We have a customer for a companion robot: a rental firm that hires them out by the month to families, care homes and after-school clubs. Think of a small robot on wheels with a screen for a face, that comes up to you, looks at you, talks and listens, and takes a pulse from a fingertip. Hired units get leaned on, shoved and carried about, and the firm's own staff repair them between hires. We'd make 2,000 a year. It's a mid-priced product: cost matters, but a unit that comes back broken costs more.

It should be under 700 mm tall, fit a 450 mm square on the floor, and weigh no more than 12 kg so that one person can lift it. It works indoors: at least 0.5 m/s, ramps of 1 in 12, door sills 10 mm high, and it must never drive off a stair. It has to stand on a 10 degree slope facing any way. A child will put 150 N on top of the head, in the middle or 80 mm to one side, and it must neither break nor fall. No 12 mm finger may get caught where the head moves. Anyone must be able to stop it by hand even if the software hangs. The screen is a touch screen of at least 7 inches, and it should look 50 degrees to either side, 20 up and 10 down without driving about.

Seven hours on a charge. It charges itself on a dock, which is a separate job and will follow your robot, or from the firm's 20 V adapter with a 5.5 x 2.1 mm plug. Staff should be able to swap the battery or the whole head with hand tools. We assemble and test here and buy everything else from the usual trade: machine shops, sheet metal, foundries, plastics and rubber moulders, extruders, printing bureaus, spring makers, board assemblers.

# The design

**What a hired robot must survive**

Three cases size the robot. The first is driving at the 12 kg limit up 1 in 12 and over a 10 mm sill. The second is 150 N on the head, 80 mm off centre, with the head turned and nodded to its worst position. The third is a stop from full speed before a stair. I aim for 600 mm tall and budget 8 kg.

**Three points on the floor**

A two-wheeled balancer falls when its power is cut. Four rigid supports can lift a driven wheel off the floor at a sill. I use two driven wheels and one tail castor, which always stand.

The weak side is then forward, over the axle. I put the axle 76 mm ahead of the neck and lay a steel bar, 180 x 25 x 30 mm, across the chassis over the castor. It weighs 1.05 kg and lies 214 mm behind the axle, which gives 2.2 N m. To get that from the axle alone it would have to go at least 28 mm further forward (2.2 N m / 79 N, and more since the drives move with it), with the wheel fairings 50 mm or more ahead of the chest, in the way of feet.

With the bar the pieces add up to about 9.1 kg. I estimate the centre of mass 90 mm behind the axle and 174 mm up, so it tips forward at atan(90 / 174) = 27 degrees. Over the line from a wheel to a badly swung castor the margin is 58 mm, or 18 degrees.

**Wheels and drives**

The wheels are 180 mm in diameter. At 12 kg the ramp needs 12 x 9.81 x 0.083 = 9.8 N, or 0.44 N m per wheel. A 37 mm gearmotor gives 0.6 rated and 2.3 peak, and turns the wheel at 382 degrees/s, which is 0.6 m/s.

A wheel fixed straight to the gearbox shaft would put every lean and shove into the gearbox. Instead a turned hub runs in two ball bearings, 15.5 mm apart, in an aluminium housing. The tyre's middle plane lies only 2 mm outside the outer bearing's. The wheel is ABS with a TPE tyre moulded over it.

The 40 mm castor keeps the chassis low, at 60 mm, but it is the poor climber. With 36 N on it, a 10 mm sill needs 36 x 17.3 / 10 = 62 N from rest, and the drives pull 2 x 2.3 / 0.09 = 51 N.

**Stopping short of the stairs**

The controller holds forward speed to 0.5 m/s. Braking from there at 1.5 m/s² takes 83 mm, plus 10 for sensing. A distance sensor before and behind each tyre looks 45 degrees down at the floor 144 mm from the tyre's contact, in its own track. That leaves 51 mm; from the 0.6 m/s that the motors can reach, it would be only 12. Three more sensors watch nose and tail; backward speed is held to 0.2 m/s.

A latching button on the back cuts the motor supply in hardware and drops a relay that puts 15 ohm across each wheel motor, so the wheels brake without software.

**A head that looks round**

Turning the whole base to look at someone would sweep the wheels past feet, so the neck turns, by 60 degrees either way. A 25 mm gearmotor drives a 20-tooth brass pinion against a 60-tooth acetal gear, for 0.8 N m rated. Turning the head itself takes an estimated 0.05 N m (0.01 kg m² x 5 rad/s²); the rest is for leads and friction. The spindle is hollow, so the leads run up its middle. With stops at 62.5 degrees no slip ring is needed.

The neck's bore is 42 mm, and a standard servo is 45 mm across its corners, so the tilt servo stands in the head on a 3 mm steel yoke. The display pulls the head forward with an estimated 0.22 N m. A spring pulling (55.3 - 38) x 0.456 = 7.9 N gives back 0.21, and leaves the servo's 0.6 N m for moving. The servo's clutch slips at 0.9 N m when a child pushes the head.

**150 N on the crown**

The clutch slips and the head nods until a 6 mm steel rod through the yoke stops it. The load then acts 72 mm ahead of the tilt axis: 150 x 0.072 / 0.026 = about 420 N on the rod, shared by two arms. Even if one arm took it all, 11 mm from the cheek's middle, the rod's 5 mm clip groove would see 420 x 11 / 12.3 = 376 MPa; cold-drawn 11SMnPb30 yields at about 440.

Beside the crown the load reaches 106 mm from the neck axis. That is 16 N m, or 530 N on each of the two 6805 bearings, 30 mm apart, about a fifth of their static rating. With the head turned, the same load lies 30 mm ahead of the axle: 4.5 N m against 8 holding the castor down. Over the line from a wheel to a badly swung castor, with the head against its pan stop, nothing is left: 150 x 0.035 = 5.2 N m tips it and 89 x 0.058 = 5.2 holds it.

**Shells and frame at 2,000 a year**

Thermoforming would leave out the bosses, lips and screw seats, so the shells are injection moulded ABS, 3 mm thick on the body and 2.6 on the head. Two body halves would need simpler moulds but put a seam down each flank, where dirt collects. I take one deep shell, lowered over the frame and held by six screws from below. It needs draft throughout, and slides for the side openings.

From the neck's yoke down to the wheel hubs the loads run in metal, not in the shells: a 6 mm laser-cut chassis, 2 mm folded uprights and a flat 2 mm deck. These need no press tools and can change between batches. The pan housing, with its legs, pegs and two bearing seats, is die-cast A380 with the seats bored afterwards; milling it from solid would cut most of the block away. Hubs, spindle and pins are turned.

**Power and leads**

Twelve 18650 cells of 3.6 V and 3.4 Ah give 14.4 V x 10.2 Ah = 147 Wh, which is 9.2 hours at an average of 16 W. Cheaper cells of 2.6 Ah would do when new, but only for 5.8 hours once aged to 80% of capacity (14.8 x 7.8 x 0.8 / 16). They lie low, behind the axle. Two contact blocks under the tail meet the dock, and a barrel socket in the back takes the adapter; each source has its own diode. Only supply, servo, serial and speaker wires pass through the neck, and those for the head cross the tilt hinge close to its axis. The display and camera ribbons stay in the head with the computer.

**Assembly and the day between hires**

The base builds up on the bottom shell: chassis, castor, bar, wheel drives, boards, uprights, then deck and pan unit, neck cover and body shell. The head is built and tried on the bench. With its back shell off (four screws), three screws and its plugs free it whole, and the body shell lifts after it, once its six screws, its plugs and the hub caps are out. Two screws open the battery hatch. The wheel, shell and chassis screws clamp ABS, so they get a dry nylon patch; liquid threadlocker cracks it.

**Check against the brief**

- Size: met, 373 wide, about 376 deep, 600 tall.
- Mass: met at about 9.1 kg, though over my 8 kg budget; 2.9 kg are left for leads, brakes, rollers, the larger castor, the pan clutch and a grip.
- Speed and ramp: met, 0.5 m/s as limited for the stairs and 0.44 of 0.6 N m.
- 10 mm sill: missed from rest at the castor. I expect it to pass at 0.3 m/s or more; to be tested. The castor's wheel must grow to 75 mm (36 x 25.5 / 27.5 = 33 N), which needs a seat 35 mm higher, where chassis and bar now lie, and 18 mm more room to swing, where battery, tail sensors and dock receivers do. The bar then goes on top of the seat; the fit has to be worked out, and the tyres' grip tested.
- Stairs: to be tested, on worn tyres and smooth floors too; on paper 51 mm are to spare driving forward at 0.5 m/s, which stops in 83 + 10 = 93 mm.
- 10 degree slope: missed for staying put. Holding it takes 89 x 0.17 x 0.09 / 2 = 0.7 N m per wheel, above the rated 0.6, and with the power off it creeps. It should not tip before 18 degrees; to be tested, also for sliding with the wheels locked. Each drive needs a spring-applied brake, closed at rest and whenever the motor supply is cut, for 1.2 N m at the wheel (at 12 kg and aslant, one wheel holds 0.59 of the pull: 118 x 0.17 x 0.09 x 0.59 = 1.1); it takes room and current.
- 150 N on the head: missed for falling in the worst pose, beside the crown with the head at its stop and the castor badly swung, where no margin is left. Rod and pan bearings hold by calculation; the rest of the path, the deck above all, is to be tested. A roller at each corner of the base, just clear of a 10 mm sill, must catch it when leaned on or lightly shoved; their places, out of sight of the distance sensors at the tyres, have to be worked out and tested, and cost floor clearance.
- Finger: the neck's slot is laid out to leave 12 mm at either stop; to be tested.
- Hand stop: met on level floors, independent of software; on a ramp it still creeps.
- Screen and gaze: met, 8 inch touch screen, 60 degrees to each side, 25 up, 15 down.
- Seven hours: to be tested. New cells give 9.2 hours at 16 W, and at 80% of capacity 14.4 x 10.2 x 0.8 / 16 = 7.3 hours, which leaves the brakes 0.8 W on average. Whether that holds them open for as long as it drives must be measured.
- Dock and adapter: contacts and socket are there; docking is to be tested.
- Pulse: a sensor sits in the back of the head; to be tested.
- Talking and listening: two 3 W speakers and two microphones are provided for; to be tested.
- Carrying: not shown. There is no handle yet; a grip that bears the whole weight has to be worked out.
- Hand-tool swaps: met, with screwdriver and hex keys: two screws for the battery, four and then three for the head, and their plugs.
- Cost: not costed; pieces, moulds and assembly have to be priced before release.

Weak spots that rollers must ease and brakes must cure: a push of about 9 N at the crown, in the worst direction, starts to tip it (89 N x 0.058 / 0.6). Rollers within the base's width can raise that to 28 N at most (89 N x 0.187 / 0.6), so a firm shove will still fell it. That stays open: the firm must be asked what shove it has to stand, and more than 28 N needs a wider or heavier base. There is no parking brake, so with the power off it creeps down a ramp.

Weak spots still open: the pan drive has no clutch, so a twist of the head goes into its gearbox; it needs a slipping one. The wheel bearings have no separate seal against dirt, and must be bought with rubber seals (2RS). The charging diodes and the 5 V converter may run hot and need measuring.

The larger castor, the brakes, the rollers, the pan clutch and the grip are not in the model that follows yet. The rollers and the brakes hold up its release: without them it can fall on a child or roll away.

design.py (build123d, millimetres) builds the pieces and their assembly, and ends with product, the parts list, where each made piece names the folder of its shop programs. Its other words: bodies: what moves as one, the first standing still; joins: how the copies of a body hold; joints: a tree, each at 0 in the pose drawn; couples: gears, screws, belts and cables; followers: pushed along until they touch; rolls: how it runs on the floor; springs: their two ends; cables: drawn only; order: each copy with the way it comes from, and how far; show: about six seconds of the product at work; along: threaded on before the wire is fixed; yearly: how many are made in a year; spec: the ratings, loads, sizes and flows of such a product; drives: what moves each axis. Part 1 of 4:

FILE: design.py
"""Screen-faced companion robot: two driven wheels, a tail castor, and a head that pans and tilts."""

import math
from functools import cache

from build123d import *


# ------------------------------------------------------------------ skeleton
HEIGHT, WIDTH = 600, 373
AXLE_Y, AXLE_Z, TRACK = -76, 90, 292
CASTOR_Y, CASTOR_TRAIL, CASTOR_D = 132, 16, 40  # place and trail
TILT_Z = 472  # the tilt axis crosses the pan axis, x = y = 0
PAN_RANGE, TILT_UP, TILT_DOWN = 60, 25, 15
DRAFT, SHUT_DRAFT = 1, 3.5  # of moulded walls, and of edges along which a mould's halves shut on each other
GATE_RELIEF, RELIEF_W, RIM_RELIEF_W = 0.5, 8, 12  # depth and widths of the room that a piece leaves for its neighbour's gate vestige

# ------------------------------------------------------------------ body
WALL = 3
FLOOR_Z, SEAM_Z, SEAM_GAP, SEAM_LIP = 47, 75, 0.6, 2.5
SEAM_RAMP_X, SEAM_RAMP_Y = (122, 133), (AXLE_Y + 103, AXLE_Y + 107)  # the seam climbs to the axle's height on the fairings, along the widest line
SKIRT_ROUND = (24, 27)  # in plan, in height
# height, half width, front, back, fullness
BODY_ROWS = [(75, 160, 163, 190, 2.35), (105, 158.5, 160, 184, 2.35), (140, 156, 155, 174, 2.35), (180, 152, 147, 159, 2.3),
             (215, 147, 138, 143, 2.3), (252, 138, 127, 127, 2.3), (300, 120, 108, 108, 2.3), (330, 105, 93, 93, 2.25),
             (348, 94, 82, 82, 2.2), (363, 79, 70, 70, 2.1), (373, 66, 59, 59, 2), (382, 51, 47, 47, 2), (389, 34, 32, 32, 2), (393, 17, 16, 16, 2)]
# x and radius about the axle
FAIRING = [(126, 25), (127, 60), (128, 87), (131.5, 99.5), (137, 106.5), (144, 109), (153, 106), (161, 98.5), (167, 89)]
FAIRING_BLEND, FAIRING_SIDE_DRAFT, FAIRING_LOW, LIP_LOW = 16, 4, 28, 22
ARCH_X, ARCH_TOP, ARCH_R, ARCH_L = (131, 160), 56, 11, 250
LIP_BOW, LIP_NOSE = (92, 39), [(66, 31), (82, 45)]  # from the axle, and height: the inner lip's rear end, and its front end, cut back to a land of 1
CAP_R, CAP_X, CAP_WALL, CAP_HOLE_R = 89, 167, 2.4, 52
CAP_HOOK_W, CAP_HOOK_T, CAP_HOOK_R, CAP_BARB, CAP_GROOVE, CAP_KEY = 12, 1.2, CAP_HOLE_R - 0.2, 0.6, 3.5, 2
SLOT_W, SLOT_H, SLOT_Z = 164, 16, 97
TAIL_W, TAIL_LOW, TAIL_TOP, TAIL_RIB = 52, 58, 104, (2.4, 0.8)
BODY_TOP = 382  # two flats under the chest panel take the gates
SHELL_SCREWS = [(145, AXLE_Y - 101.5), (154, AXLE_Y + 98), (66, 169)]  # and their mirror images
TOWER_BORE, TOWER_TOP = 7.2, 2.5
# service cover in the back, and the y and z of its screws' seats
COVER, COVER_Z, COVER_R, COVER_T, COVER_LAP, COVER_RIM, COVER_FLOOR = (136, 124), 184, 14, 2.6, 7, 1.5, 2
COVER_SCREWS, LUG_W, LUG_T = [(168, 137), (129, 231)], 7.4, 5.5
# on the cover: a well for the main switch and the charging socket, and over it the stop button's seat
WELL, WELL_Y, WELL_Z, SWITCH_X, JACK_X = (62, 22), 155, 163, -14, 17
ROCKER_HOLE, JACK_HOLE = (19.4, 13), 8.2  # cut-out of a 21 x 15 snap-in rocker in a 2 mm panel
BUTTON_Y, BUTTON_Z, BUTTON_D, BUTTON_SEAT_D = 158, 203, 16, 30

# middle line of the chest loop, from its lowest point over the shoulder
LOOP = [(0, -156, 133), (14, -155, 137), (25, -153, 148), (34.5, -148, 166), (44.5, -136, 207), (50, -123, 248), (53, -105, 290), (55.5, -82, 331),
        (56.5, -55, 360), (57, -25, 375), (56.5, 2, 379), (51, 27, 377), (32, 49, 375), (0, 57, 375)]
LOOP_W, LOOP_PROUD, CHEST_PROUD, RECESS, CHEST_LAP = 8.6, 2.3, 1.7, 0.7, 6
GATE_LAND = 0.8  # a flat at the tip of loop and chest panel
CHEST_APEX, CHEST_PULL = (0, 45, 150), 35  # the trim's edges aim at this point; its mould opens this far from upright
SCOOP_RIM = [(0, -119, 278), (14, -117.5, 281), (24, -113.5, 289), (30, -108, 300), (35, -96, 321), (38.5, -74, 353), (40, -46, 375), (41, -18, 386.5), (41, 3, 388.5), (36.5, 22, 387.5), (22, 38, 386), (0, 44, 385.5)]
SCOOP_LIP = [(0, -92.5, 294), (11, -91.5, 296), (20, -89, 301), (26, -85.5, 309), (31, -78.5, 324), (35, -61.5, 350), (36.5, -40, 370.5), (37, -16, 381), (37.5, 3, 383.5), (33, 20, 383), (20, 34, 382), (0, 39.5, 382)]
SCOOP_WALL = 2

SHOULDER_AT, SHOULDER_LEAN = (119, 0, 301), 25
SHOULDER_L, SHOULDER_W, SHOULDER_RIM, SHOULDER_PROUD = 102, 76, 1.6, 3.6
SPEAKER_D, SPEAKER_DEEP, SPEAKER_DOWN, SPEAKER_SEAT, SHOULDER_PEG = 50, 12, 8, 4.5, 33

# radius and height
NECK = [(89.5, 284), (87.5, 298), (83.5, 314), (77.5, 330), (69, 346), (60.5, 358), (51.5, 368), (44, 374.5), (37, 380), (31.5, 385), (27.7, 392), (25.4, 403), (24.1, 417), (23.7, 430), (23.4, 444)]
NECK_WALL = 2.2

# ------------------------------------------------------------------ head
HEAD_W, HEAD_H, HEAD_FULL, HEAD_WALL = 240, 176, 3, 2.6
HEAD_Z = HEIGHT - HEAD_H / 2
FACE_Y, HEAD_SEAM_Y, FACE_EDGE = -55, -41, 4
# y and size of the back of the head
HEAD_BACK = [(-41, 1), (-20, 0.985), (0, 0.955), (20, 0.88), (35, 0.77), (46, 0.61), (52, 0.44), (55, 0.22)]
SCREEN_W, SCREEN_H, SCREEN_Z = 172, 100, 514
BROW_TOP_W, BROW_LOW_W, BROW_LOW, BROW_R, BROW_T = 106, 88, 578, 10, 1.3
BROW_Z, EMITTER_X, MICROPHONE_X = 586, 14, 26
HEAD_SCREWS = [(x, HEAD_Z + z) for x in (102, -102) for z in (36, -36)]
HEAD_SCREW_Y, HEAD_GATE_X = -40, 38
NECK_SLOT_W, NECK_SLOT_ROOM = 51, 11  # at either stop a finger's 12 stay free between the neck and the slot's end
COLLAR_R, COLLAR_T, COLLAR_W, COLLAR_RISE, COLLAR_HOLE_D, COLLAR_SCREW_X = 37.5, 1.8, 66, 10, 48, 29

# ------------------------------------------------------------------ inside the base
STEEL = 2
CHASSIS_Z, CHASSIS_T = 60, 6
CHASSIS_TOP = CHASSIS_Z + CHASSIS_T
INNER_FLOOR = FLOOR_Z + WALL
CHASSIS = [(46, -129), (58, -144), (69, -144), (80, -134), (118, -112), (118, 52), (141, 66), (128, 106), (101, 144), (32, 144), (26, 156)]
CHASSIS_WINDOW = [(62, 3), (62, -24), (84, -36), (84, -112)]
CHASSIS_SCREWS = [(66, -139), (100, 12), (48, 130)]
BATTERY, BAY_Y, BAY_WALL, BAY_ROUND = (76, 70, 57), 55, 2.5, 1.2  # 4 x 3 cells of 18650
HATCH, HATCH_T, HATCH_SCREW_X, HATCH_RIB = (110, 82), 2.4, 48.5, 2
BATTERY_Z = FLOOR_Z + HATCH_T + HATCH_RIB
BAY_TOP = BATTERY_Z + BATTERY[2] + 2
PLUG_AT, PLUG, PLUG_IN, PLUG_POLES = (14, 84), (12, 8.5, 11), 3, (-3.96, 0, 3.96)  # the battery's plug
BOARD, BOARD_Y, BOARD_Z, PCB = (110, 76), 40, 122, 1.6
BOARD_HOLES = [(x, y) for x in (35, -35) for y in (-16, 32)]
CASTOR_PLATE, CASTOR_HOLES, CASTOR_WELL = 48, 36, 66
WEIGHT, WEIGHT_R, WEIGHT_Y = (180, 25, 30), 1, 138  # flat bar 30 x 25
WEIGHT_SCREW_X, WEIGHT_HOLE, WEIGHT_DOWEL_X, WEIGHT_SOCKET = 78, 4.5, 62, (3.3, 5)
POD_Y, POD_D, POD_LOW, POD_SCREW, POD_WALL, POD_WINDOW = AXLE_Y + 21, 70, 29, 20, 2.2, (12, 10)
CONTACT_AT, CONTACT_SIZE, CONTACT_LOW, CONTACT_EARS, CONTACT_FLOOR = (77, 107), (32, 36), 44, 23, 2.2
CABLE_HOLES, CABLE_HOLE_D = [CONTACT_AT, (-CONTACT_AT[0], CONTACT_AT[1])], 30
NOSE_CLIFF, TAIL_CLIFF, CLIFF_EARS = (0, -128), (46, 156), 11
CLIFFS = [NOSE_CLIFF, TAIL_CLIFF, (-TAIL_CLIFF[0], TAIL_CLIFF[1])]
EAR_Z = 56  # top of the floor's small bosses
DOCK_BOARD, DOCK_Y, DOCK_Z, DOCK_HOLES = (58, 16), 168, 66, [(24, -2), (-24, -2)]
RANGE_Y, RANGE_T, RANGE_W, RANGE_SPLAY, RANGE_EARS, RANGE_FOOT = -136.5, 1.5, 48, 18, 18.5, (14, -120)

# wheel drive, measured outward from the gearbox's face
MOTOR_X, MOTOR_D, MOTOR_L, MOTOR_PCD = 118, 37, 69, 31  # 37 mm gearmotor: six M3 on 31, 6 mm shaft flatted to 5.5
SHAFT_D, SHAFT_FLAT, SHAFT_SHOULDER, SHAFT_END = 6, 2.5, 7, 22
BEARINGS = {"6800": (10, 19, 5, 12.9), "6801": (12, 21, 5, 14.9), "6805": (25, 37, 7, 28.8), "626": (6, 19, 6, 10.2)}  # bore, outside, width, inner ring
HUB_BEARING_Z, WHEEL_BEARING_Z, BOND_PLAY, WHEEL_SEAT_GRIP = 8, 23.5, 0.02, 0.01  # M7 seats
HOUSING_D, HOUSING_TUBE_D, HOUSING_PILOT_D, HOUSING_FLANGE, HOUSING_END = 40, 25, 12.05, 5, 30.5
RING_BORE, RING_T, RING_GROOVE_D, RING_GROOVE_W = 18.5, 0.55, 21.8, 0.65  # spiral retaining ring for a 21 bore
HUB_START, HUB_SHOULDER, HUB_FLANGE, HUB_FACE, HUB_END = 7.5, WHEEL_BEARING_Z + BEARINGS["6801"][2], 31, 36, 38
HUB_D, HUB_WAIST, HUB_PILOT, HUB_RECESS, HUB_PCD = 36, 11.8, 14, 7.5, 28
TYRE_W, TYRE_T, WHEEL_WALL = 21, 6, 2.5
TREADS, TREAD_W, TREAD_DEEP, TREAD_SWEEP, TREAD_FLANK = 56, 1.6, 1.2, 5, 35
WHEEL_MID = TRACK / 2 - MOTOR_X
GUARD_T, GUARD_GAP, GUARD_LOW, GUARD_SHORT, GUARD_HOLE_D, GUARD_RIB_R = 1.6, 2, -38, 29, 25.4, 60
GUARD_SCREWS = [(26, -6), (-26, -6)]
EDGE_SENSOR, EDGE_AT, EDGE_LOOK = (9, 10, 3.5), (89, -34.5), 45  # it sees the floor 144 ahead of the tyre's contact, in the tyre's track
BRACKET_W, BRACKET_SCREWS = 70, [(x, y) for x in (-11, -24) for y in (27, -27)]
UPRIGHT_X, UPRIGHT_W, UPRIGHT_SCREW_Y, UPRIGHT_FOOT_X, DECK_SCREW_X = 62, 46, 13, 76, 50
CHARGER_Z, CHARGER_PITCH, CHARGER_STAND = 200, 46, 8

# ------------------------------------------------------------------ neck
DECK_Z = 310
DECK_TOP = DECK_Z + STEEL
MODULE, GEAR_TEETH, PINION_TEETH, BACKLASH = 0.8, 60, 20, 0.14
PAN_MOTOR_Y = MODULE * (GEAR_TEETH + PINION_TEETH) / 2
PAN_MOTOR_HOLES, PAN_MOTOR_BOSS = 17, 7  # 25 mm gearmotor: two M3 at 17, 4 mm shaft flatted to 3.5
GEAR_Z, GEAR_W, GEAR_WEB, PINION_W, FINGER_W, FINGER_R, END_FLOAT = 315.5, 7, 2.5, 7.6, 6, 44, 0.2
PAN_BEARING_Z = (329, 359)
PAN_FLANGE = [(22, -26), (55, -21), (57, -7), (38, 6), (28, 31), (10, 44)]
PAN_STOP, LEG_R, LEG_D, LEG_BORE, LEG_FLOOR = 62.5, 32, 10.5, 6.2, 2.5
PAN_FLANGE_T, PAN_TUBE_D, PAN_ABUTMENT_R, LIMIT_BOSS = 3, 42, 17.5, (5.4, 5)
DIE_DRAFT, CORE_DRAFT = 1.5, 2.5  # of the die casting, outside and inside
LEG_ANGLES = (PAN_STOP + math.degrees(math.asin((FINGER_W + LEG_D) / 2 / LEG_R)), 135)  # from the front; the first pair are the hard stops
DOWEL_D, DOWEL_L, DOWEL_PLAY, PEG_ANGLE = 3, 8, 0.05, 106
DIAMOND_LAND, DIAMOND_FLANK = 0.4, 35  # the second peg bears only across the line to the first, so that their distance may stray by 0.2
SPINDLE_LOW, SPINDLE_BORE, SPINDLE_FLAT, SPINDLE_SHOULDER_D, SPINDLE_FLANGE_D, SPINDLE_FACE_D, SPINDLE_PILOT_D = 311.5, 18, 10.8, 28.5, 41, 38, 21
LIMIT_R, LIMIT_OFF, LEVER_PIVOT = 45.5, FINGER_W / 2 + 4.1, (5, -2.3)
LINER_BORE = 15
CLIP_T, CLIP_GROOVE_D, CLIP_GROOVE_W = 1.2, 23.9, 1.3  # DIN 471, 25
YOKE_Z, YOKE_T, YOKE_PCD, SPINDLE_FLANGE_T = NECK[-1][1], 3, 32, 13
NECK_LIP, NECK_PEG = 2, (21.3, 0)
CHEEK_X, YOKE_HALF = 44, 20
CHEEK = [(34, -9), (34, 4), (28, 31), (11, 41), (-11, 41), (-24, 8), (-24, -8)]  # y and z from the tilt axis
SERVO_HOLES = [(y, z) for z in (-14, 34) for y in (5, -5)]  # standard servo: lugs 48 x 10, 25-tooth spline
SERVO_STAND, SPLINE, SPLINE_PLAY, DRIVER_HOLE = 18, (25, 2.65, 2.95), 0.03, 5.5
CUP_EARS, CUP_EAR_W, CUP_EAR_T = 16, 9, 2.5
CUP_PEGS, CUP_PEG_D, CUP_PEG_PLAY, CUP_LUG_W = [(9, 10.5), (-9, 10.5)], 4, 0.1, 7  # y and z from the tilt axis
# tilt pin, measured outward from the bearing's inner side
PIN_HEAD, PIN_HEAD_D, PIN_FLAT, PIN_FLAT_FROM, PIN_THREAD_FROM, PIN_END, PIN_CHAMFER = 9, 10, 2.3, 8, 9.5, 21, 0.7
SPACER_D, SPACER_BORE, SPACER_L = 9.5, 6.1, 2.5
WASHERS = {3: (3.2, 7, 0.5), 6: (6.4, 12, 1.6)}  # ISO 7089: bore, outside, thickness
BEARING_X = CHEEK_X + YOKE_T
ARM_X = BEARING_X + BEARINGS["626"][2] + SPACER_L
ARM_STUDS, ARM_HALF, ARM_WAIST, HORN_W, POST_D = [(67, 12), (67, -12)], 31, 10, 8, 4.2
STOP_R, STOP_PLAY, STOP_D, STOP_END, STOP_CHAMFER = 26, 1, 6, 60, 0.4
E_CLIP_X, E_CLIP_D, E_CLIP_T, E_GROOVE_W = CHEEK_X - 1, 5, 0.7, 0.8  # DIN 6799, 5
CLINCH = {3: (4.2, 6.3, 1.5), 4: (5.4, 7.9, 2)}  # self-clinching nuts: hole, body, height
PEG_HOLE, STUD_D, SEAT_GRIP = POST_D - 0.05, 3, 0.02  # for clinched pegs and studs; N7 bearing seats
SPRING_FRONT, SPRING_BACK, SPRING_X, SPRING_PEG, SPRING_POST = (-29, 25), (22, 28), 62, 12, 25
SPRING_D, SPRING_WIRE, SPRING_COILS = 7, 0.8, 33
SPRING_FREE = (SPRING_COILS + 1) * SPRING_WIRE + 2 * (SPRING_D - 2 * SPRING_WIRE)  # inside the hooks

# ------------------------------------------------------------------ inside the head
DISPLAY, GASKET_T, DISPLAY_ROOM = (184, 114, 5), 1, 1.1  # 8 inch panel with touch glass, on double-sided foam tape
GASKET_WINDOW = (SCREEN_W + 1, SCREEN_H + 1)
DISPLAY_PAD, BATTERY_PAD, PAD_R, PAD_T = (10, 90), (60, 36), 3, 3
DISPLAY_Y = FACE_Y + HEAD_WALL + GASKET_T
FRAME_Y, FRAME_T = DISPLAY_Y + DISPLAY[2] + 2, 1.5
FRAME_BACK = FRAME_Y + FRAME_T
FRAME_SCREWS = [(68, 579), (-68, 579), (44, 448), (-44, 448)]
COMPUTER, COMPUTER_Z, COMPUTER_STAND = (88, 56), 538, 6
COMPUTER_HOLES = [(x, z) for x in (40, -40) for z in (24, -24)]
BROW_BOARD, BROW_BOARD_Z, BROW_HOLES = (84, 17), 584, [(37, 0), (-37, 0)]
BOOT, BOOT_POCKET, BOOT_SQUEEZE, DUCT_D, DUCT_BORE = (7, 8, 2.6), (4.2, 5.2, 1.4), 0.3, 5.6, 2  # the seal and the duct of each microphone
ANTENNA_AT = (-105, HEAD_Z)
PILOT = {2.2: 1.7, 2.9: 2.3}  # holes for thread-forming screws


# ================================================================== helpers
def tan(degrees):
    return math.tan(math.radians(degrees))


def polar(radius, degrees):
    return radius * math.cos(math.radians(degrees)), radius * math.sin(math.radians(degrees))


def both(points):
    """The points and their mirror images about the middle plane."""
    return [(side * p[0], *p[1:]) for p in points for side in (1, -1)]


def block(x0, x1, y0, y1, z0, z1):
    return Solid.make_box(x1 - x0, y1 - y0, z1 - z0, Plane((x0, y0, z0)))


def rod(at, way, d, length, draft=0.0):
    """A cylinder that starts at a point; with draft it grows along its way."""
    plane = Plane(at, z_dir=way)
    return Solid.make_cone(d / 2, d / 2 + length * tan(draft), length, plane) if draft else Solid.make_cylinder(d / 2, length, plane)


def turned(profile, plane=Plane.XY):
    """A profile of (radius, height) turned about the plane's normal."""
    face = Face(Wire.make_polygon([(r, 0, z) for r, z in profile]))
    return plane * Solid.revolve(face, 360, Axis.Z)


def pad(at, w, h, r, length, draft=0.0):
    """A rounded rectangle on a plane, raised along its normal; with draft it grows."""
    wires = []
    for z, g in ((0, 0), (length, abs(length) * tan(draft))):
        face = Face.make_rect(w + 2 * g, h + 2 * g)
        wires.append(at.offset(z) * face.fillet_2d(r + g, face.vertices()).outer_wire())
    return Solid.make_loft(wires, ruled=True) if draft else Solid.extrude(Face(wires[0]), at.z_dir * length)


def gate_relief(at, length):
    """A notch in the wall of a recess, opposite the gate of the piece that lies in it. The plane's x runs along the wall, its normal out of the recess."""
    return pad(at, RELIEF_W, 2 * GATE_RELIEF, 0.3, length, DRAFT)


def ring(points):
    """A closed smooth curve."""
    return Wire([Edge.make_spline(list(points), periodic=True, parameters=list(range(len(points) + 1)))])


def closed(half):
    """The points of a symmetric ring, from those of its right half."""
    return [Vector(p) for p in half] + [Vector(-p[0], *p[1:]) for p in half[-2:0:-1]]


def oval(half_width, below, above, full, count=32, start=90):
    """Points of a superellipse: 2 is an ellipse, more is fuller."""
    ways = [polar(1, 360 * k / count + start) for k in range(count)]
    sizes = [(abs(u) ** full + abs(v) ** full) ** (-1 / full) for u, v in ways]
    return [(half_width * s * u, (above if v > 0 else below) * s * v) for (u, v), s in zip(ways, sizes)]


def shifted(profile, by):
    """A profile moved square to itself, toward the left of its run."""
    out = []
    for k, (u, v) in enumerate(profile):
        way = sum(((Vector(*b) - Vector(*a)).normalized() for a, b in zip(profile[max(k - 1, 0):k + 1], profile[max(k - 1, 0) + 1:k + 2])), Vector()).normalized()
        out.append((u - by * way.Y, v + by * way.X))
    return out


UP, DOWN, FRONT, BACK = (0, 0, 1), (0, 0, -1), (0, -1, 0), (0, 1, 0)


def level(x, y, z):
    return Plane((x, y, z), x_dir=(1, 0, 0), z_dir=UP)


def facing(x, y, z, way=FRONT):
    """An upright plane that looks to the front or the back, with its y up."""
    return Plane((x, y, z), x_dir=(-way[1], 0, 0), z_dir=way)


def outward(side, x, y, z):
    """An upright plane that looks out to the robot's left (1) or right (-1), with its y up."""
    return Plane((side * x, y, z), x_dir=(0, side, 0), z_dir=(side, 0, 0))


def fold(edge, width, t, angle, radius=None):
    """A bend in a sheet that lies on the plane's upper side and ends at its y axis. Gives the bend, and the plane on which the sheet goes on."""
    radius = radius or t
    axis = Axis((0, 0, t + radius if angle > 0 else -radius), (0, -1 if angle > 0 else 1, 0))
    section = Face(Wire.make_polygon([(0, -width / 2, 0), (0, width / 2, 0), (0, width / 2, t), (0, -width / 2, t)]))
    centre = Pos(axis.position)
    return edge * Solid.revolve(section, abs(angle), axis), Plane(edge.location * centre * Rot(0, -angle, 0) * centre.inverse())


def edge_at(x, y, degrees):
    """The end of a flat sheet on z = 0, running out in that direction."""
    return Plane((x, y, 0), x_dir=(*polar(1, degrees), 0), z_dir=UP)


def tab(plane, length, width, t, holes=(), corner=3):
    """A flange after a bend, with holes (along, across, diameter)."""
    with BuildPart() as p:
        with BuildSketch(plane) as s:
            Rectangle(length, width, align=(Align.MIN, Align.CENTER))
            fillet(s.vertices().group_by(Axis.X)[-1], corner)
            for u, v, d in holes:
                with Locations((u, v)):
                    Circle(d / 2, mode=Mode.SUBTRACT)
        extrude(amount=t)
    return p.part.solid()


def floor_at(builder, z):
    """The largest level face at that height."""
    return builder.faces().filter_by(Plane.XY).filter_by_position(Axis.Z, z - 0.01, z + 0.01).sort_by(SortBy.AREA)[-1]


def flatted(d, flat, z0, z1):
    """A round with one flat, toward +x."""
    return rod((0, 0, z0), UP, d, z1 - z0) - block(flat, d, -d, d, z0 - 1, z1 + 1)


# ================================================================== the skin
@cache
def trunk(out=0.0):
    """The pear-shaped body without its fairings, grown by out."""
    _, half, front, back, full = BODY_ROWS[0]
    skirt = [polar(1, a) for a in range(90, 0, -15)]
    rows = [(FLOOR_Z + SKIRT_ROUND[1] * (skirt[0][1] - s), *(v - SKIRT_ROUND[0] * (1 - c) for v in (half, front, back)), full) for c, s in skirt]
    rows += [BODY_ROWS[0], (SEAM_Z + 11, half - 0.45, front - 0.7, back - 1.4, full), *BODY_ROWS[1:]]
    sides = [shifted([(r[i], r[0]) for r in rows], -out) for i in (1, 2, 3)]
    wires = []
    for k, row in enumerate(rows):
        z, half, front, back = (sides[0][k][1], *(s[k][0] for s in sides)) if k else (FLOOR_Z - out, *row[1:4])
        wires.append(ring([(x, y, z) for x, y in oval(half, front, back, row[4])]))
    return Solid.make_loft(wires)


def fairing(out=0.0):
    """The drum over the left-hand wheel."""
    profile = shifted(FAIRING, out)
    tip = FAIRING[-1][0] + FAIRING[-1][1] * tan(FAIRING_SIDE_DRAFT) + out
    crown, rest = ([Vector(x, AXLE_Y, AXLE_Z - r) for x, r in p] for p in (profile, [profile[-1], (tip, 0), (profile[0][0], 0), profile[0]]))
    section = Face(Wire([Edge.make_spline(crown), *Wire.make_polygon(rest, close=False).edges()]))
    return Solid.revolve(section, 360, Axis((0, AXLE_Y, AXLE_Z), (1, 0, 0)))


@cache
def hull(out=0.0):
    """Body and fairings, blended."""
    drums = [fairing(out), fairing(out).mirror(Plane.YZ)]
    whole = trunk(out).fuse(*drums)
    return whole.fillet(FAIRING_BLEND - out, new_edges(trunk(out), *drums, combined=whole)).solid()


def below_seam(rise=0.0):
    """All that lies under the seam between body shell and bottom shell."""
    (x0, x1), (y1, y0), low, high = SEAM_RAMP_X, SEAM_RAMP_Y, SEAM_Z + rise, AXLE_Z + rise
    with BuildPart() as p:
        with BuildSketch(Plane.XZ):
            Polygon((-300, -50), (300, -50), (300, high), (x1, high), (x0, low), (-x0, low), (-x1, high), (-300, high), align=None)
        extrude(amount=300, both=True)
        with BuildSketch(Plane.YZ):
            Polygon((y1 - (y0 - y1), 2 * high - low), (y0, low), (310, low), (310, 2 * high - low), align=None)
        extrude(amount=310, both=True, mode=Mode.SUBTRACT)
    return p.part.solid()


def cap_holes():
    left = rod((150, AXLE_Y, AXLE_Z), (1, 0, 0), 2 * CAP_HOLE_R, 160) + block(150, 310, AXLE_Y - CAP_KEY / 2, AXLE_Y + CAP_KEY / 2, AXLE_Z, AXLE_Z + CAP_HOLE_R + 3)
    return [left, left.mirror(Plane.YZ)]


def wheel_arches(grow=0.0):
    """What the fairings lose round the tyres."""
    x0, x1, top = ARCH_X[0] - grow, ARCH_X[1] + grow, ARCH_TOP + grow
    lean, rear = (top + 40) * tan(SHUT_DRAFT), (AXLE_Y + LIP_BOW[0], LIP_BOW[1] + grow)
    nose = [(AXLE_Y - y, z + grow) for y, z in (*LIP_NOSE, (LIP_BOW[0], LIP_NOSE[-1][1]))]
    with BuildPart() as p:
        with BuildSketch(Plane.XZ.offset(-AXLE_Y)) as arch:
            Polygon((x0 - lean, -40), (x1 + lean, -40), (x1, top), (x0, top), align=None)
            fillet(arch.vertices().group_by(Axis.Y)[-1], ARCH_R + grow)
        extrude(amount=ARCH_L / 2 + lean, both=True)
        add(block(TRACK / 2, 200, AXLE_Y - ARCH_L / 2, AXLE_Y + ARCH_L / 2, -40, FAIRING_LOW + grow))
        split(bisect_by=Plane((0, AXLE_Y + ARCH_L / 2 + grow, top), z_dir=(0, -1, -tan(SHUT_DRAFT))))
        with BuildSketch(Plane.YZ.offset(105)):  # the inner lip ends in a bow
            with BuildLine():
                ThreePointArc(nose[0], (AXLE_Y, LIP_LOW + grow), rear)
                Polyline(*nose, (nose[-1][0], -40), (rear[0], -40), rear)
            make_face()
        extrude(amount=35)
    return [p.part.solid(), p.part.solid().mirror(Plane.YZ)]


def front_slot(grow=0.0, draft=0.0):
    """With draft it narrows toward the outside."""
    with BuildPart() as p:
        for y, g in ((-130, grow), (-230, grow - 100 * tan(draft))):
            with BuildSketch(facing(0, y, SLOT_Z)):
                SlotOverall(SLOT_W + 2 * g, SLOT_H + 2 * g)
        loft(ruled=True)
    return p.part.solid()


def tail_arch(grow=0.0, draft=0.0):
    with BuildPart() as p:
        for y, g in ((172, grow), (272, grow - 100 * tan(draft))):
            half, spring, top = TAIL_W / 2 + g, SEAM_Z + 0.3, TAIL_TOP + g
            with BuildSketch(facing(0, y, 0, BACK)):
                with BuildLine():
                    Spline((half, spring), (0.7 * half, 0.3 * spring + 0.7 * top), (0, top), (-0.7 * half, 0.3 * spring + 0.7 * top), (-half, spring), tangents=((-0.05, 1), (-0.05, -1)))
                    Polyline((-half, spring), (-half + 1, TAIL_LOW - g), (half - 1, TAIL_LOW - g), (half, spring))
                make_face()
        loft(ruled=True)
    return p.part.solid()


CHEST_PLANE = Plane(CHEST_APEX, x_dir=(1, 0, 0), z_dir=(0, -polar(1, CHEST_PULL)[1], polar(1, CHEST_PULL)[0]))


@cache
def chest_cone(across):
    """All within the line that runs so far outside the middle of the chest loop."""
    points, apex, face = closed(LOOP), Vector(CHEST_APEX), trunk().faces().sort_by(SortBy.AREA)[-1]
    rays = []
    for k, p in enumerate(points):
        along = (points[(k + 1) % len(points)] - p).normalized() + (p - points[k - 1]).normalized()
        rays.append(p + along.cross(face.normal_at(p)).normalized() * across - apex)
    return Solid.make_loft([ring([apex + r * (height / r.dot(CHEST_PLANE.z_dir)) for r in rays]) for height in (40, 420)], ruled=True)


def scoop(depth=0.0, taper=0.0):
    """The neckline's bevel; with a depth, the back of its wall. Under the lip it narrows by the share taper."""
    rim, lip, pull = closed(SCOOP_RIM), closed(SCOOP_LIP), CHEST_PLANE.z_dir
    outer, inner, under = [], [], []
    for k, (a, b) in enumerate(zip(rim, lip)):
        down, along = (b - a).normalized(), (rim[(k + 1) % len(rim)] - a).normalized() + (a - rim[k - 1]).normalized()
        back = down.cross(along).normalized()
        outer.append(a - down * 8 + back * depth)
        inner.append(b + back * depth + down * (1 if depth else 0))
        under.append(b + (back - down * 0.2) * (SCOOP_WALL + 0.8))
    flat = lambda points, height: [p + pull * (height - CHEST_PLANE.to_local_coords(p).Z) for p in points]
    curves = [outer, inner] + ([] if depth else [under])
    foot = flat(curves[-1], 120)
    middle = sum(foot, Vector()) / len(foot)
    return Solid.make_loft([ring(c) for c in (flat(outer, 430), *curves, [p + (middle - p) * taper for p in foot])], ruled=True)


def shoulder_plane(side=1):
    """x across the panel, y up it, z out of the body."""
    c, s = polar(1, SHOULDER_LEAN)
    return Plane((side * SHOULDER_AT[0], *SHOULDER_AT[1:]), x_dir=(0, side, 0), z_dir=(side * c, 0, s))


def shoulder_egg(grow=0.0, side=1):
    half = SHOULDER_L / 2
    points = oval(SHOULDER_W / 2 + grow, half - SPEAKER_DOWN + grow, half + SPEAKER_DOWN + grow, 2, 16)
    return shoulder_plane(side) * Solid.extrude(Face(ring([(x, y - SPEAKER_DOWN, -25) for x, y in points])), (0, 0, 60))


def speaker_plane(side=1):
    """The speaker's face."""
    return Plane(shoulder_plane(side).location * Pos(0, -SPEAKER_DOWN, -SPEAKER_SEAT))


def shoulder_openings(side):
    """For the speaker's collar and the clocking peg; they run across, the way that the slide draws."""
    holes = []
    for up, deep, w, h in ((-SPEAKER_DOWN, 2.5, SPEAKER_D + 5.4, SPEAKER_D + 4), (SHOULDER_PEG, 3.5, 4.3, 6.5)):
        at = shoulder_plane(side).from_local_coords((0, up, -deep))
        holes.append(Solid.extrude(Face(outward(side, 88, 0, at.Z) * Wire.make_ellipse(w / 2, h / 2)), (side * 60, 0, 0)))
    return holes


@cache
def hollow_hull():
    return hull() - hull(-WALL)


def seam_band(low, high, out):
    """A slice of the grown hull along the seam."""
    return hull(out) & (below_seam(high) - below_seam(low))


def shell_screw_z(x):
    """Where a boss of the body shell stands on its tower."""
    return (SEAM_Z if abs(x) < SEAM_RAMP_X[0] else AXLE_Z) + SEAM_GAP


def chest_opening():
    return chest_cone(-LOOP_W / 2 - CHEST_LAP)


def cover_outline(grow=0.0):
    return pad(facing(0, 95, COVER_Z, BACK), COVER[0] + 2 * grow, COVER[1] + 2 * grow, COVER_R + grow, 165)


def cover_lugs():
    """They hang from the wall, so that the core draws; a rib backs the lower one."""
    (y0, z0), (y1, z1) = COVER_SCREWS
    return [pad(level(0, y - LUG_T + 15, z), w, 30, 0.5, h, 0.6) & trunk(-2.2) for y, z, w, h in ((y0, z0 - 12, LUG_W, 20), (y0 + 1, z0 - 26, 2, 15), (y1, z1 - 4.5, LUG_W, 40))]


def cover_seat():
    """The service opening, its rebate, and the holes for two M3 inserts."""
    behind_lugs = [block(-6, 6, 90, y, *sorted((z + 5 * math.copysign(1, COVER_Z - z), 2 * z - COVER_Z))) for y, z in COVER_SCREWS]
    pins = [rod((0, y + 1, z), FRONT, 4, LUG_T + 2) for y, z in COVER_SCREWS]
    rebate = cover_outline() + gate_relief(facing(0, COVER_SCREWS[0][0], COVER_Z - COVER[1] / 2, BACK), 90)
    return (cover_outline(-COVER_LAP) - behind_lugs).fuse(rebate - trunk(-COVER_RIM), *pins)


def cover_well(out=0.0):
    """The room round the main switch and the charging socket, grown by out."""
    well = pad(facing(0, WELL_Y - out, WELL_Z, BACK), WELL[0] + 2 * out, WELL[1] + 2 * out, 3 + out, 25, DRAFT)
    return well.fillet(COVER_FLOOR / 2 + out, well.faces().sort_by(Axis.Y)[0].edges())


def button_seat(out=0.0):
    seat = rod((0, BUTTON_Y + out, BUTTON_Z), FRONT, BUTTON_SEAT_D + 2 * out, 25, DRAFT)
    return seat.fillet(1.5 * COVER_FLOOR + out, seat.faces().sort_by(Axis.Y)[-1].edges())


def make_service_cover():
    """Lies flush in the back and carries stop button, main switch and charging socket; behind it are the motion board, the charger, the pan motor and their plugs"""
    with BuildPart() as p:
        add(cover_outline(-0.3) & trunk())
        add(button_seat())
        fillet(p.edges(Select.NEW), COVER_FLOOR / 2)
        add([trunk(-COVER_T), button_seat(-COVER_FLOOR)], mode=Mode.SUBTRACT)
        add(cover_well(COVER_FLOOR) & trunk(-1))
        fillet(p.edges(Select.NEW), COVER_FLOOR / 2)
        add(cover_well(), mode=Mode.SUBTRACT)
        add([pad(facing(SWITCH_X, WELL_Y + 1, WELL_Z), *ROCKER_HOLE, 0.2, 4), rod((JACK_X, WELL_Y + 1, WELL_Z), FRONT, JACK_HOLE, 4), rod((0, BUTTON_Y + 1, BUTTON_Z), FRONT, BUTTON_D + 0.2, 4)], mode=Mode.SUBTRACT)
        add(trunk(0.05 - COVER_RIM) - cover_outline(-COVER_LAP - 0.4), mode=Mode.SUBTRACT)
        add([rod((0, y, z), BACK, 10.2, 15, DRAFT) & trunk(-1) for y, z in COVER_SCREWS])
        add([turned([(0, -1), (1.8, -1), (1.8, COVER_FLOOR), (3.2, COVER_FLOOR), (3.45, 15), (0, 15)], facing(0, y, z, BACK)) for y, z in COVER_SCREWS], mode=Mode.SUBTRACT)
    return p.part


def make_body_shell():
    """One deep moulding, lowered over the frame and screwed from below."""
    with BuildPart() as p:
        add(hollow_hull())
        add(below_seam(SEAM_GAP), mode=Mode.SUBTRACT)
        add(seam_band(-1, SEAM_LIP + 0.4, -1.4), mode=Mode.SUBTRACT)  # rabbet for the bottom shell's lip
        feet = [(x, y, shell_screw_z(x)) for x, y in both(SHELL_SCREWS)]
        add([rod(at, UP, 7, 110, 0.55) & hull(-2.2) for at in feet])
        pin = [(0, 0), (2, 0), (2, 4.5), (1.55, 50), (0, 50)]  # seat of an M3 insert, cored up to the wall
        add([turned(pin, level(*at)) & hull(-WALL) for at in feet], mode=Mode.SUBTRACT)
        add(chest_cone(LOOP_W / 2 + 0.15) - trunk(-RECESS), mode=Mode.SUBTRACT)  # seat of loop and chest panel
        add(chest_opening(), mode=Mode.SUBTRACT)
        add(block(-80, 80, -80, 80, BODY_TOP, HEIGHT), mode=Mode.SUBTRACT)
        add(cover_lugs())
        add(cover_seat(), mode=Mode.SUBTRACT)
        add([*cap_holes(), tail_arch(), front_slot(), *shoulder_openings(1), *shoulder_openings(-1)], mode=Mode.SUBTRACT)
    return p.part


def towers():
    """Place, top and bore of the sunk screw seats in the bottom shell."""
    return [(x, y, shell_screw_z(x), TOWER_BORE) for x, y in both(SHELL_SCREWS)] + [(x, y, CHASSIS_Z, 8.6) for x, y in both(CHASSIS_SCREWS)]


def tower(x, y, top, bore, out=0.0):
    """The room under a sunk screw seat, grown by out."""
    return rod((x, y, top - TOWER_TOP + min(out * 1.25, TOWER_TOP)), DOWN, bore + 2 * out, top - 30, 0.6)


def bay(out=0.0):
    """The battery's room and the hatch's recess, grown by out."""
    room = pad(level(0, BAY_Y, BAY_TOP + out), BATTERY[0] + 1 + 2 * out, BATTERY[1] + 1 + 2 * out, 2 + out, FLOOR_Z + 1 - BAY_TOP - out, DRAFT)
    recess = pad(level(0, BAY_Y, FLOOR_Z + HATCH_T + out), HATCH[0] + 0.5 + 2 * out, HATCH[1] + 0.5 + 2 * out, 6.25 + out, -HATCH_T - out + (1 if out else -1))
    whole = room.fillet(BAY_ROUND + out, room.faces().sort_by(Axis.Z)[-1].edges()).fuse(recess)
    return whole.fillet(BAY_ROUND, new_edges(room, recess, combined=whole).filter_by_position(Axis.Z, FLOOR_Z, CHASSIS_Z)) if out == BAY_WALL else whole


def ear_bosses():
    """The floor's bosses for cliff sensors and contact blocks."""
    return [(x + d, y) for x, y in CLIFFS for d in (CLIFF_EARS, -CLIFF_EARS)] + [(x, y + d) for x, y in both([CONTACT_AT]) for d in (CONTACT_EARS, -CONTACT_EARS)]


def make_bottom_shell():
    with BuildPart() as p:
        add(hollow_hull())
        gaps = [block(SEAM_RAMP_X[0] - 1, SEAM_RAMP_X[1] + 1, AXLE_Y - 112, -100, 60, 100), block(140, 180, AXLE_Y - CAP_R + 1.5, SEAM_RAMP_Y[1] + 1, 60, 100)]
        lip = seam_band(-1, SEAM_LIP, -1.7) - gaps - [gap.mirror(Plane.YZ) for gap in gaps]  # none on the ramps and under the caps
        add(below_seam().fuse(*lip.solids()), mode=Mode.INTERSECT)
        add([tower(*t, 2) & hull(-2.2) for t in towers()])
        add([rod((x, y, DOCK_Z), DOWN, 5, 25, 0.5) & hull(-2.2) for x, y in [(u, DOCK_Y + v) for u, v in DOCK_HOLES]])
        floor = FLOOR_Z + 1
        inside = [bay(BAY_WALL), rod((0, CASTOR_Y, CHASSIS_Z - 0.5), DOWN, CASTOR_WELL + 3.4, CHASSIS_Z - 0.5 - floor, 0.5)]
        inside += [rod((x, BAY_Y, 58), DOWN, 8, 58 - floor, 0.5) for x in (HATCH_SCREW_X, -HATCH_SCREW_X)]
        inside += [rod((x, y, EAR_Z), DOWN, 4.6, EAR_Z - floor, 0.5) for x, y in ear_bosses()]
        inside += [rod((x, BOARD_Y + y, BOARD_Z), DOWN, 6, BOARD_Z - BAY_TOP - 1, 0.5) for x, y in BOARD_HOLES]
        inside += [pad(level(x, y, INNER_FLOOR + 3.5), w, h, 0.3, -4.5, DRAFT) for x, y, w, h in ((45, -55, 1.5, 134), (-45, -55, 1.5, 134), (0, AXLE_Y - 22, 206, 1.5), (0, -2, 206, 1.5))]  # floor ribs
        add(inside)
        add([bay(), *(tower(*t) for t in towers())], mode=Mode.SUBTRACT)
        holes = [rod((x, y, top + 1), DOWN, 3.4 if top > CHASSIS_Z else 4.5, 5) for x, y, top, _ in towers()]
        holes += [rod((0, CASTOR_Y, FLOOR_Z - 1), UP, CASTOR_WELL - 0.3, 20, 0.5), rod((0, POD_Y, FLOOR_Z - 1), UP, 16, 5)]
        holes += [pad(level(*PLUG_AT, BAY_TOP - 1), PLUG[0] + 3, PLUG[1] + 3, 1, 5), gate_relief(Plane((0, BAY_Y + HATCH[1] / 2 + 0.25, FLOOR_Z + HATCH_T), x_dir=(1, 0, 0), z_dir=DOWN), HATCH_T + 1)]
        holes += [rod((x, BAY_Y, FLOOR_Z), UP, 4, 12) for x in (HATCH_SCREW_X, -HATCH_SCREW_X)]
        holes += [rod((0, POD_Y + y, FLOOR_Z - 1), UP, 3.2, 5) for y in (POD_SCREW, -POD_SCREW)]
        holes += [rod((x, y, EAR_Z), DOWN, PILOT[2.2], 6.5) for x, y in ear_bosses()]
        holes += [rod((x, DOCK_Y + y, DOCK_Z), DOWN, PILOT[2.2], 9) for x, y in DOCK_HOLES]
        holes += [rod((x, BOARD_Y + y, BOARD_Z), DOWN, PILOT[2.9] + 0.05, 8.8, -0.55) for x, y in BOARD_HOLES]
        holes += [pad(level(x, y, FLOOR_Z - 1), 14.4, 8.4, 0.5, 5) for x, y in CLIFFS]
        holes += [pad(level(x, y, FLOOR_Z - 1), CONTACT_SIZE[0] + 0.6, CONTACT_SIZE[1] + 0.6, 5.3, 6) for x, y in both([CONTACT_AT])]
        add(holes, mode=Mode.SUBTRACT)
        add([*cap_holes(), tail_arch(), *wheel_arches()], mode=Mode.SUBTRACT)
    return p.part


def chest_local(part):
    """A piece of the chest, turned so that its mould opens along z."""
    with BuildPart() as p:
        add(CHEST_PLANE.to_local_coords(part).solids())
        split(bisect_by=Plane((0, p.part.bounding_box().min.Y + GATE_LAND, 0), z_dir=BACK))
    return p.part


def make_chest_panel():
    with BuildPart() as p:
        add(chest_cone(-LOOP_W / 2 - 0.1) & trunk(CHEST_PROUD))
        under, bevel = trunk(0.05 - RECESS), scoop(SCOOP_WALL)
        room = under - bevel
        add(room, mode=Mode.SUBTRACT)
        add(scoop(), mode=Mode.SUBTRACT)
        add(block(0, WIDTH, -WIDTH, WIDTH, 0, HEIGHT), mode=Mode.INTERSECT)
        crease = new_edges(under, bevel, combined=room).sort_by(Axis.X)[-1]  # behind the neckline's rim
        fillet(p.edges().sort_by_distance(crease @ 0.5)[0], SCOOP_WALL / 2)
        mirror(about=Plane.YZ)
    return chest_local(p.part)


def make_chest_loop():
    with BuildPart() as p:
        add(chest_cone(LOOP_W / 2) & trunk(LOOP_PROUD))
        add(trunk(0.05 - RECESS), mode=Mode.SUBTRACT)
        add(chest_cone(-LOOP_W / 2), mode=Mode.SUBTRACT)
    return chest_local(p.part)


def shoulder_local(shape):
    return shoulder_plane().to_local_coords(shape)


GRILLE = [(0, 0)] + [polar(r, 360 * k / n) for r, n in ((6, 6), (12, 12), (18, 18)) for k in range(n)]  # sound holes


def make_shoulder_rim():
    """Carries the speaker; the same piece on both sides."""
    with BuildPart() as p:
        add(shoulder_local(shoulder_egg() & trunk(SHOULDER_RIM)))
        add(shoulder_local(trunk(0.05)), mode=Mode.SUBTRACT)
        foot = -SPEAKER_SEAT - 3
        collar = turned([(0, foot), (SPEAKER_D / 2 + 2.1, foot), (SPEAKER_D / 2 + 2.35, 6), (0, 6)], Plane((0, -SPEAKER_DOWN, 0)))
        add(collar & shoulder_local(trunk(0.8)))
        add(rod((0, SHOULDER_PEG, -6), (0, 0, 1), 3.9, 10, 0.5) & shoulder_local(trunk(0.8)))  # clocking peg
        add(turned([(0, foot), (SPEAKER_D / 2 + 0.2, foot), (SPEAKER_D / 2 + 0.1, -SPEAKER_SEAT), (SPEAKER_D / 2 - 1.2, -SPEAKER_SEAT), (SPEAKER_D / 2 - 1, 8), (0, 8)], Plane((0, -SPEAKER_DOWN, 0))), mode=Mode.SUBTRACT)
    return p.part


def make_shoulder_panel():
    with BuildPart() as p:
        add(shoulder_local(shoulder_egg(-1.6) & trunk(SHOULDER_PROUD)))
        add(shoulder_local(trunk(SHOULDER_RIM + 0.05)), mode=Mode.SUBTRACT)
        spigot = turned([(SPEAKER_D / 2 - 2.5, -2.5), (SPEAKER_D / 2 - 1.35, -2.5), (SPEAKER_D / 2 - 1.2, 8), (SPEAKER_D / 2 - 2.7, 8)], Plane((0, -SPEAKER_DOWN, 0)))
        add(spigot & shoulder_local(trunk(2.6)))
        add([rod((x, y - SPEAKER_DOWN, -5), (0, 0, 1), 1.8, 15) for x, y in GRILLE], mode=Mode.SUBTRACT)
    return p.part


def window(outline):
    """A smoked pane, flush with the skin, with a flange that is bonded behind the wall."""
    with BuildPart() as p:
        add(outline(-0.05, 0.8) & trunk())
        add(outline(3) & trunk(-WALL - 0.05))
        add(trunk(-WALL - 1.7), mode=Mode.SUBTRACT)
        add(outline(-1.9, 0.8) & trunk(-2), mode=Mode.SUBTRACT)
    return p.part


def make_front_window():
    return window(front_slot)


def make_tail_window():
    """An upright rib runs down its middle, between the two receivers."""
    with BuildPart() as p:
        add(window(tail_arch))
        rib = pad(facing(0, 195, (TAIL_LOW + TAIL_TOP) / 2), TAIL_RIB[0] - 0.4, TAIL_TOP - TAIL_LOW - 2, 0.8, 20, DRAFT)
        add((rib & trunk(TAIL_RIB[1])) - trunk(-1))
    return p.part


def cap_dome(out=0.0):
    """z along the axle, from the cap's rim; y up."""
    top, r = WIDTH / 2 - CAP_X + out, CAP_R + out
    edge = 1.6 + out
    sphere = (r * r + (top - edge) ** 2) / (2 * (top - edge))
    with BuildPart() as p:
        with BuildSketch(Plane.XZ):
            with BuildLine():
                RadiusArc((0, top), (r, edge), sphere)
                Polyline((r, edge), (r + 0.1, -3), (0, -3), (0, top))
            make_face()
        revolve(axis=Axis.Z)
        split(bisect_by=Plane((0, FAIRING_LOW - AXLE_Z - out, 0), z_dir=(0, 1, -tan(DRAFT))))
    return p.part.solid()

def cap_seat(out=0.0):
    """The fairing's side, on which the cap lies."""
    rise = lambda r: FAIRING[-1][0] - CAP_X + (FAIRING[-1][1] - r) * tan(FAIRING_SIDE_DRAFT) + 0.05 + out
    return turned([(0, rise(20)), (20, rise(20)), (160, rise(160)), (160, -40), (0, -40)])


CAP_CATCH = FAIRING[-1][0] - CAP_X + (FAIRING[-1][1] - CAP_HOLE_R) * tan(FAIRING_SIDE_DRAFT) - WALL - 0.1


def cap_hook(side):
    """Straight, so that a slide can form its groove."""
    root, barb, step = CAP_HOOK_R, CAP_HOLE_R + CAP_BARB, CAP_CATCH + CAP_GROOVE
    section = [(root - CAP_HOOK_T, CAP_CATCH - 2.5), (root - 0.1, CAP_CATCH - 2.5), (barb, CAP_CATCH - 0.5), (barb, CAP_CATCH), (root, CAP_CATCH), (root, step), (barb, step), (barb + 0.15, 12.4), (root - CAP_HOOK_T - 0.2, 12.4)]
    half = lambda z: CAP_HOOK_W / 2 + (z - CAP_CATCH) * tan(DRAFT)
    return Solid.make_loft([Wire.make_polygon([(side * x, end * half(z), z) for x, z in section]) for end in (-1, 1)], ruled=True)


def cap_drain(side):
    """The slide's way to a hook. It leaves a notch in the cap's lower edge, through which a blade frees the hook"""
    x0, x1 = sorted((side * CAP_HOOK_R, side * (CAP_HOLE_R + 2.5)))
    return block(x0, x1, -120, CAP_HOOK_W, -9, CAP_CATCH + CAP_GROOVE)


def make_hub_cap():
    """A fixed disc, cut off level below. Two hooks snap behind the fairing's side, two pilots centre it, and a key clocks it."""
    r = CAP_HOLE_R - 0.15
    with BuildPart() as p:
        add(cap_dome())
        add(cap_seat(), mode=Mode.SUBTRACT)
        add(cap_dome(-CAP_WALL), mode=Mode.SUBTRACT)
        add([cap_drain(1), cap_drain(-1)], mode=Mode.SUBTRACT)
        pilot = turned([(r - 1.2, -1), (r - 0.4, -1), (r, 0), (r + 0.15, 12.4), (r - 1.4, 12.4)])
        add([*(pilot & block(-20, 20, -70, 70, -10, 20)).solids(), cap_hook(1), cap_hook(-1)])
        add(pad(level(0, r + 1, -0.5), CAP_KEY - 0.5, 3.4, 0.3, 12.4, 0.6))
    return p.part


def neck_body(out=0.0):
    profile = shifted(NECK, -out)
    low, top = NECK[0][1] - (out < 0), NECK[-1][1] + max(out, -NECK_LIP)
    points = [(profile[0][0], 0, low), *((r, 0, z) for r, z in profile[1:-1]), (profile[-1][0], 0, top)]
    section = Face(Wire([Edge.make_spline(points), *Wire.make_polygon([points[-1], (0, 0, top), (0, 0, low), points[0]], close=False).edges()]))
    return Solid.revolve(section, 360, Axis.Z).rotate(Axis.Z, 90)


def make_neck_cover():
    """Its bell closes the neckline. Its lip lies between the spindle's ledge and the yoke, which turns it by a peg; it bears no load."""
    with BuildPart() as p:
        add(neck_body())
        add(neck_body(-NECK_WALL), mode=Mode.SUBTRACT)
        with BuildSketch(Plane.XY.offset(YOKE_Z)):
            Circle(SPINDLE_FACE_D / 2 + 0.1)
        extrude(amount=-NECK_LIP - 1, mode=Mode.SUBTRACT)
        add(rod((*NECK_PEG, YOKE_Z), UP, DOWEL_D - 0.2, YOKE_T - 0.5, -2))
    return p.part


def trough(radius, top):
    """Half a drum about the tilt axis, with upright ends."""
    with BuildPart() as p:
        with BuildSketch(Plane.YZ):
            with BuildLine():
                (u, v), end = polar(radius, -DRAFT), radius + top * tan(DRAFT)
                ThreePointArc((-u, TILT_Z + v), (0, TILT_Z - radius), (u, TILT_Z + v))
                Polyline((u, TILT_Z + v), (end, TILT_Z + top), (-end, TILT_Z + top), (-u, TILT_Z + v))
            make_face()
        extrude(amount=COLLAR_W, both=True)
    return p.part.solid()


def collar_hole():
    return rod((0, 0, TILT_Z - COLLAR_R - 1), UP, COLLAR_HOLE_D, 20, DRAFT)


def collar_span():
    """What lies between the collar's open ends."""
    return pad(level(0, 0, TILT_Z - COLLAR_R - 1), COLLAR_W, 3 * COLLAR_R, 1, 2 * COLLAR_R, SHUT_DRAFT)


def make_neck_collar():
    """Hangs under the yoke and shuts the head's slot from inside at every tilt"""
    low = TILT_Z - COLLAR_R
    with BuildPart() as p:
        add(trough(COLLAR_R, COLLAR_RISE))
        add(collar_span(), mode=Mode.INTERSECT)
        add([trough(COLLAR_R - COLLAR_T, COLLAR_RISE + 1), collar_hole()], mode=Mode.SUBTRACT)
        add([rod((x, 0, YOKE_Z), DOWN, 5.8, YOKE_Z - low - 1, 0.5) for x in (COLLAR_SCREW_X, -COLLAR_SCREW_X)])
        add([rod((x, 0, YOKE_Z), DOWN, PILOT[2.9] + 0.05, YOKE_Z - low - COLLAR_T, -0.55) for x in (COLLAR_SCREW_X, -COLLAR_SCREW_X)], mode=Mode.SUBTRACT)
    return p.part


def head_ring(y, size, out):
    return ring([(x, y, HEAD_Z + z) for x, z in oval(HEAD_W / 2 * size + out, *[HEAD_H / 2 * size + out] * 2, HEAD_FULL, 40, -90)])


def face_rings(depth, angles, past=0.0):
    """Sections through the bezel's rounded edge and drafted rim, at a depth under its skin."""
    radius, front = FACE_EDGE - depth, FACE_Y + depth
    rim = (front + radius - HEAD_SEAM_Y) * tan(2) - depth
    rows = [(front + radius * (1 - s), rim - radius * (1 - c)) for c, s in (polar(1, a) for a in angles)]
    return [head_ring(y, 1, g) for y, g in (*rows, (HEAD_SEAM_Y + past, past * tan(2) - depth))]


@cache
def face_body():
    rings = face_rings(0, (90, 60, 30, 0))
    return Solid.make_loft(rings[:-1]).fuse(Solid.make_loft(rings[-2:], ruled=True))


def face_room(depth, past=3.0):
    return Solid.make_loft(face_rings(depth, (90, 45, 0) if depth < 2 else (90, 0), past), ruled=True)


def brow_outline(grow=0.0):
    slope = (BROW_TOP_W - BROW_LOW_W) / 2 / (HEIGHT - BROW_LOW)
    with BuildPart() as p:
        with BuildSketch(Plane.XZ.offset(-FACE_Y + 5)) as s:
            low, top = BROW_LOW_W / 2 + grow, BROW_TOP_W / 2 + grow + 20 * slope
            Polygon((-low, BROW_LOW - grow), (low, BROW_LOW - grow), (top, HEIGHT + 20), (-top, HEIGHT + 20), align=None)
            fillet(s.vertices().group_by(Axis.Y)[0], BROW_R + grow)
        extrude(amount=-(HEAD_SEAM_Y - FACE_Y + 3 + grow))
    return p.part.solid()


def head_band(y0, y1, out):
    return Solid.extrude(Face(head_ring(y0, 1, out)), (0, y1 - y0, 0))


@cache
def brow_seat(depth):
    """What lies behind the brow window."""
    rings = face_rings(depth, range(90, -1, -15), 3)
    return Solid.make_loft(rings[:-1]).fuse(Solid.make_loft(rings[-2:], ruled=True)) & block(-60, 60, FACE_Y, HEAD_SEAM_Y - 1, BROW_LOW - 4, HEIGHT)


def chin_notch():
    """The front end of the neck's slot, behind the face."""
    return pad(facing(0, FACE_Y + HEAD_WALL, HEAD_Z - HEAD_H / 2, BACK), NECK_SLOT_W + 1, 14, 0.5, 16, SHUT_DRAFT)


def rim_relief():
    """Under the chin, beside the notch, the bezel's rim stands back from the head shell's gate."""
    return pad(facing(HEAD_GATE_X, HEAD_SEAM_Y - GATE_RELIEF, HEAD_Z - HEAD_H / 2, BACK), RIM_RELIEF_W, 14, 0.5, 4, SHUT_DRAFT)


def make_bezel():
    inner = FACE_Y + HEAD_WALL
    with BuildPart() as p:
        add(face_body())
        add(head_band(HEAD_SEAM_Y - 0.5, HEAD_SEAM_Y + 2, -1.45))  # lip
        add([face_room(HEAD_WALL), chin_notch(), rim_relief()], mode=Mode.SUBTRACT)
        bosses = [(x, z, HEAD_SCREW_Y, 2.9) for x, z in HEAD_SCREWS] + [(x, z, FRAME_Y, 2.9) for x, z in FRAME_SCREWS] + [(x, BROW_BOARD_Z + z, FRAME_Y, 2.2) for x, z in BROW_HOLES]
        w, h = (size / 2 + DISPLAY_ROOM + 0.75 for size in DISPLAY[:2])  # ribs that guide the display onto its gasket
        ribs = [(x, z, 1.3, 16) for x in (w, -w) for z in (20, -20)] + [(x, z, 16, 1.3) for x in (82, -82) for z in (h, -h)]
        add([rod((x, y, z), FRONT, 2 * d + 0.2, y - inner + 0.5, 0.5) for x, z, y, d in bosses] + [pad(facing(x, inner + 5, SCREEN_Z + z), a, b, 0.3, 5.5, DRAFT) for x, z, a, b in ribs])
        duct = FRAME_Y - BOOT[2] + BOOT_SQUEEZE
        add([rod((x, duct, BROW_Z), FRONT, DUCT_D, duct - inner + 0.5, 0.5) for x in (MICROPHONE_X, -MICROPHONE_X)])
        holes = [rod((x, y, z), FRONT, PILOT[d] + 0.05, y - inner + (0.6 if d > 2.5 else -0.5), -0.55) for x, z, y, d in bosses]
        holes += [rod((x, inner + 1, BROW_Z), FRONT, d, 5) for x, d in ((0, 7), (EMITTER_X, 5), (-EMITTER_X, 5))]
        holes += [rod((x, duct, BROW_Z), FRONT, DUCT_BORE, duct - FACE_Y, -0.55) for x in (MICROPHONE_X, -MICROPHONE_X)]
        add([*holes, pad(facing(0, inner + 0.1, SCREEN_Z), SCREEN_W - 1.4, SCREEN_H - 1.4, 0.5, 4, 15)], mode=Mode.SUBTRACT)
        recess = brow_outline(0.1)
        relief = pad(facing(0, recess.bounding_box().max.Y + GATE_RELIEF, HEIGHT), RELIEF_W, 8, 0.3, 1, DRAFT)  # for the window's gate
        add((recess + relief) - brow_seat(BROW_T + 0.05), mode=Mode.SUBTRACT)
    return p.part


def make_brow_window():
    with BuildPart() as p:
        add(brow_outline() & face_body())
        add(brow_seat(BROW_T), mode=Mode.SUBTRACT)
        add([rod((x, FACE_Y - 1, BROW_Z), BACK, 1.2, 3) for x in (MICROPHONE_X, -MICROPHONE_X)], mode=Mode.SUBTRACT)  # microphone ports
    return p.part


@cache
def skull(out=0.0, past=0.0):
    """The back of the head."""
    half = HEAD_H / 2
    rows = shifted([(y, half * size) for y, size in HEAD_BACK], out)
    ys = [HEAD_SEAM_Y + 0.3 - past, *(y for y, _ in rows[1:-1]), HEAD_BACK[-1][0] + out]
    return Solid.make_loft([head_ring(y, size, r - half * size) for y, (_, r), (_, size) in zip(ys, rows, HEAD_BACK)])
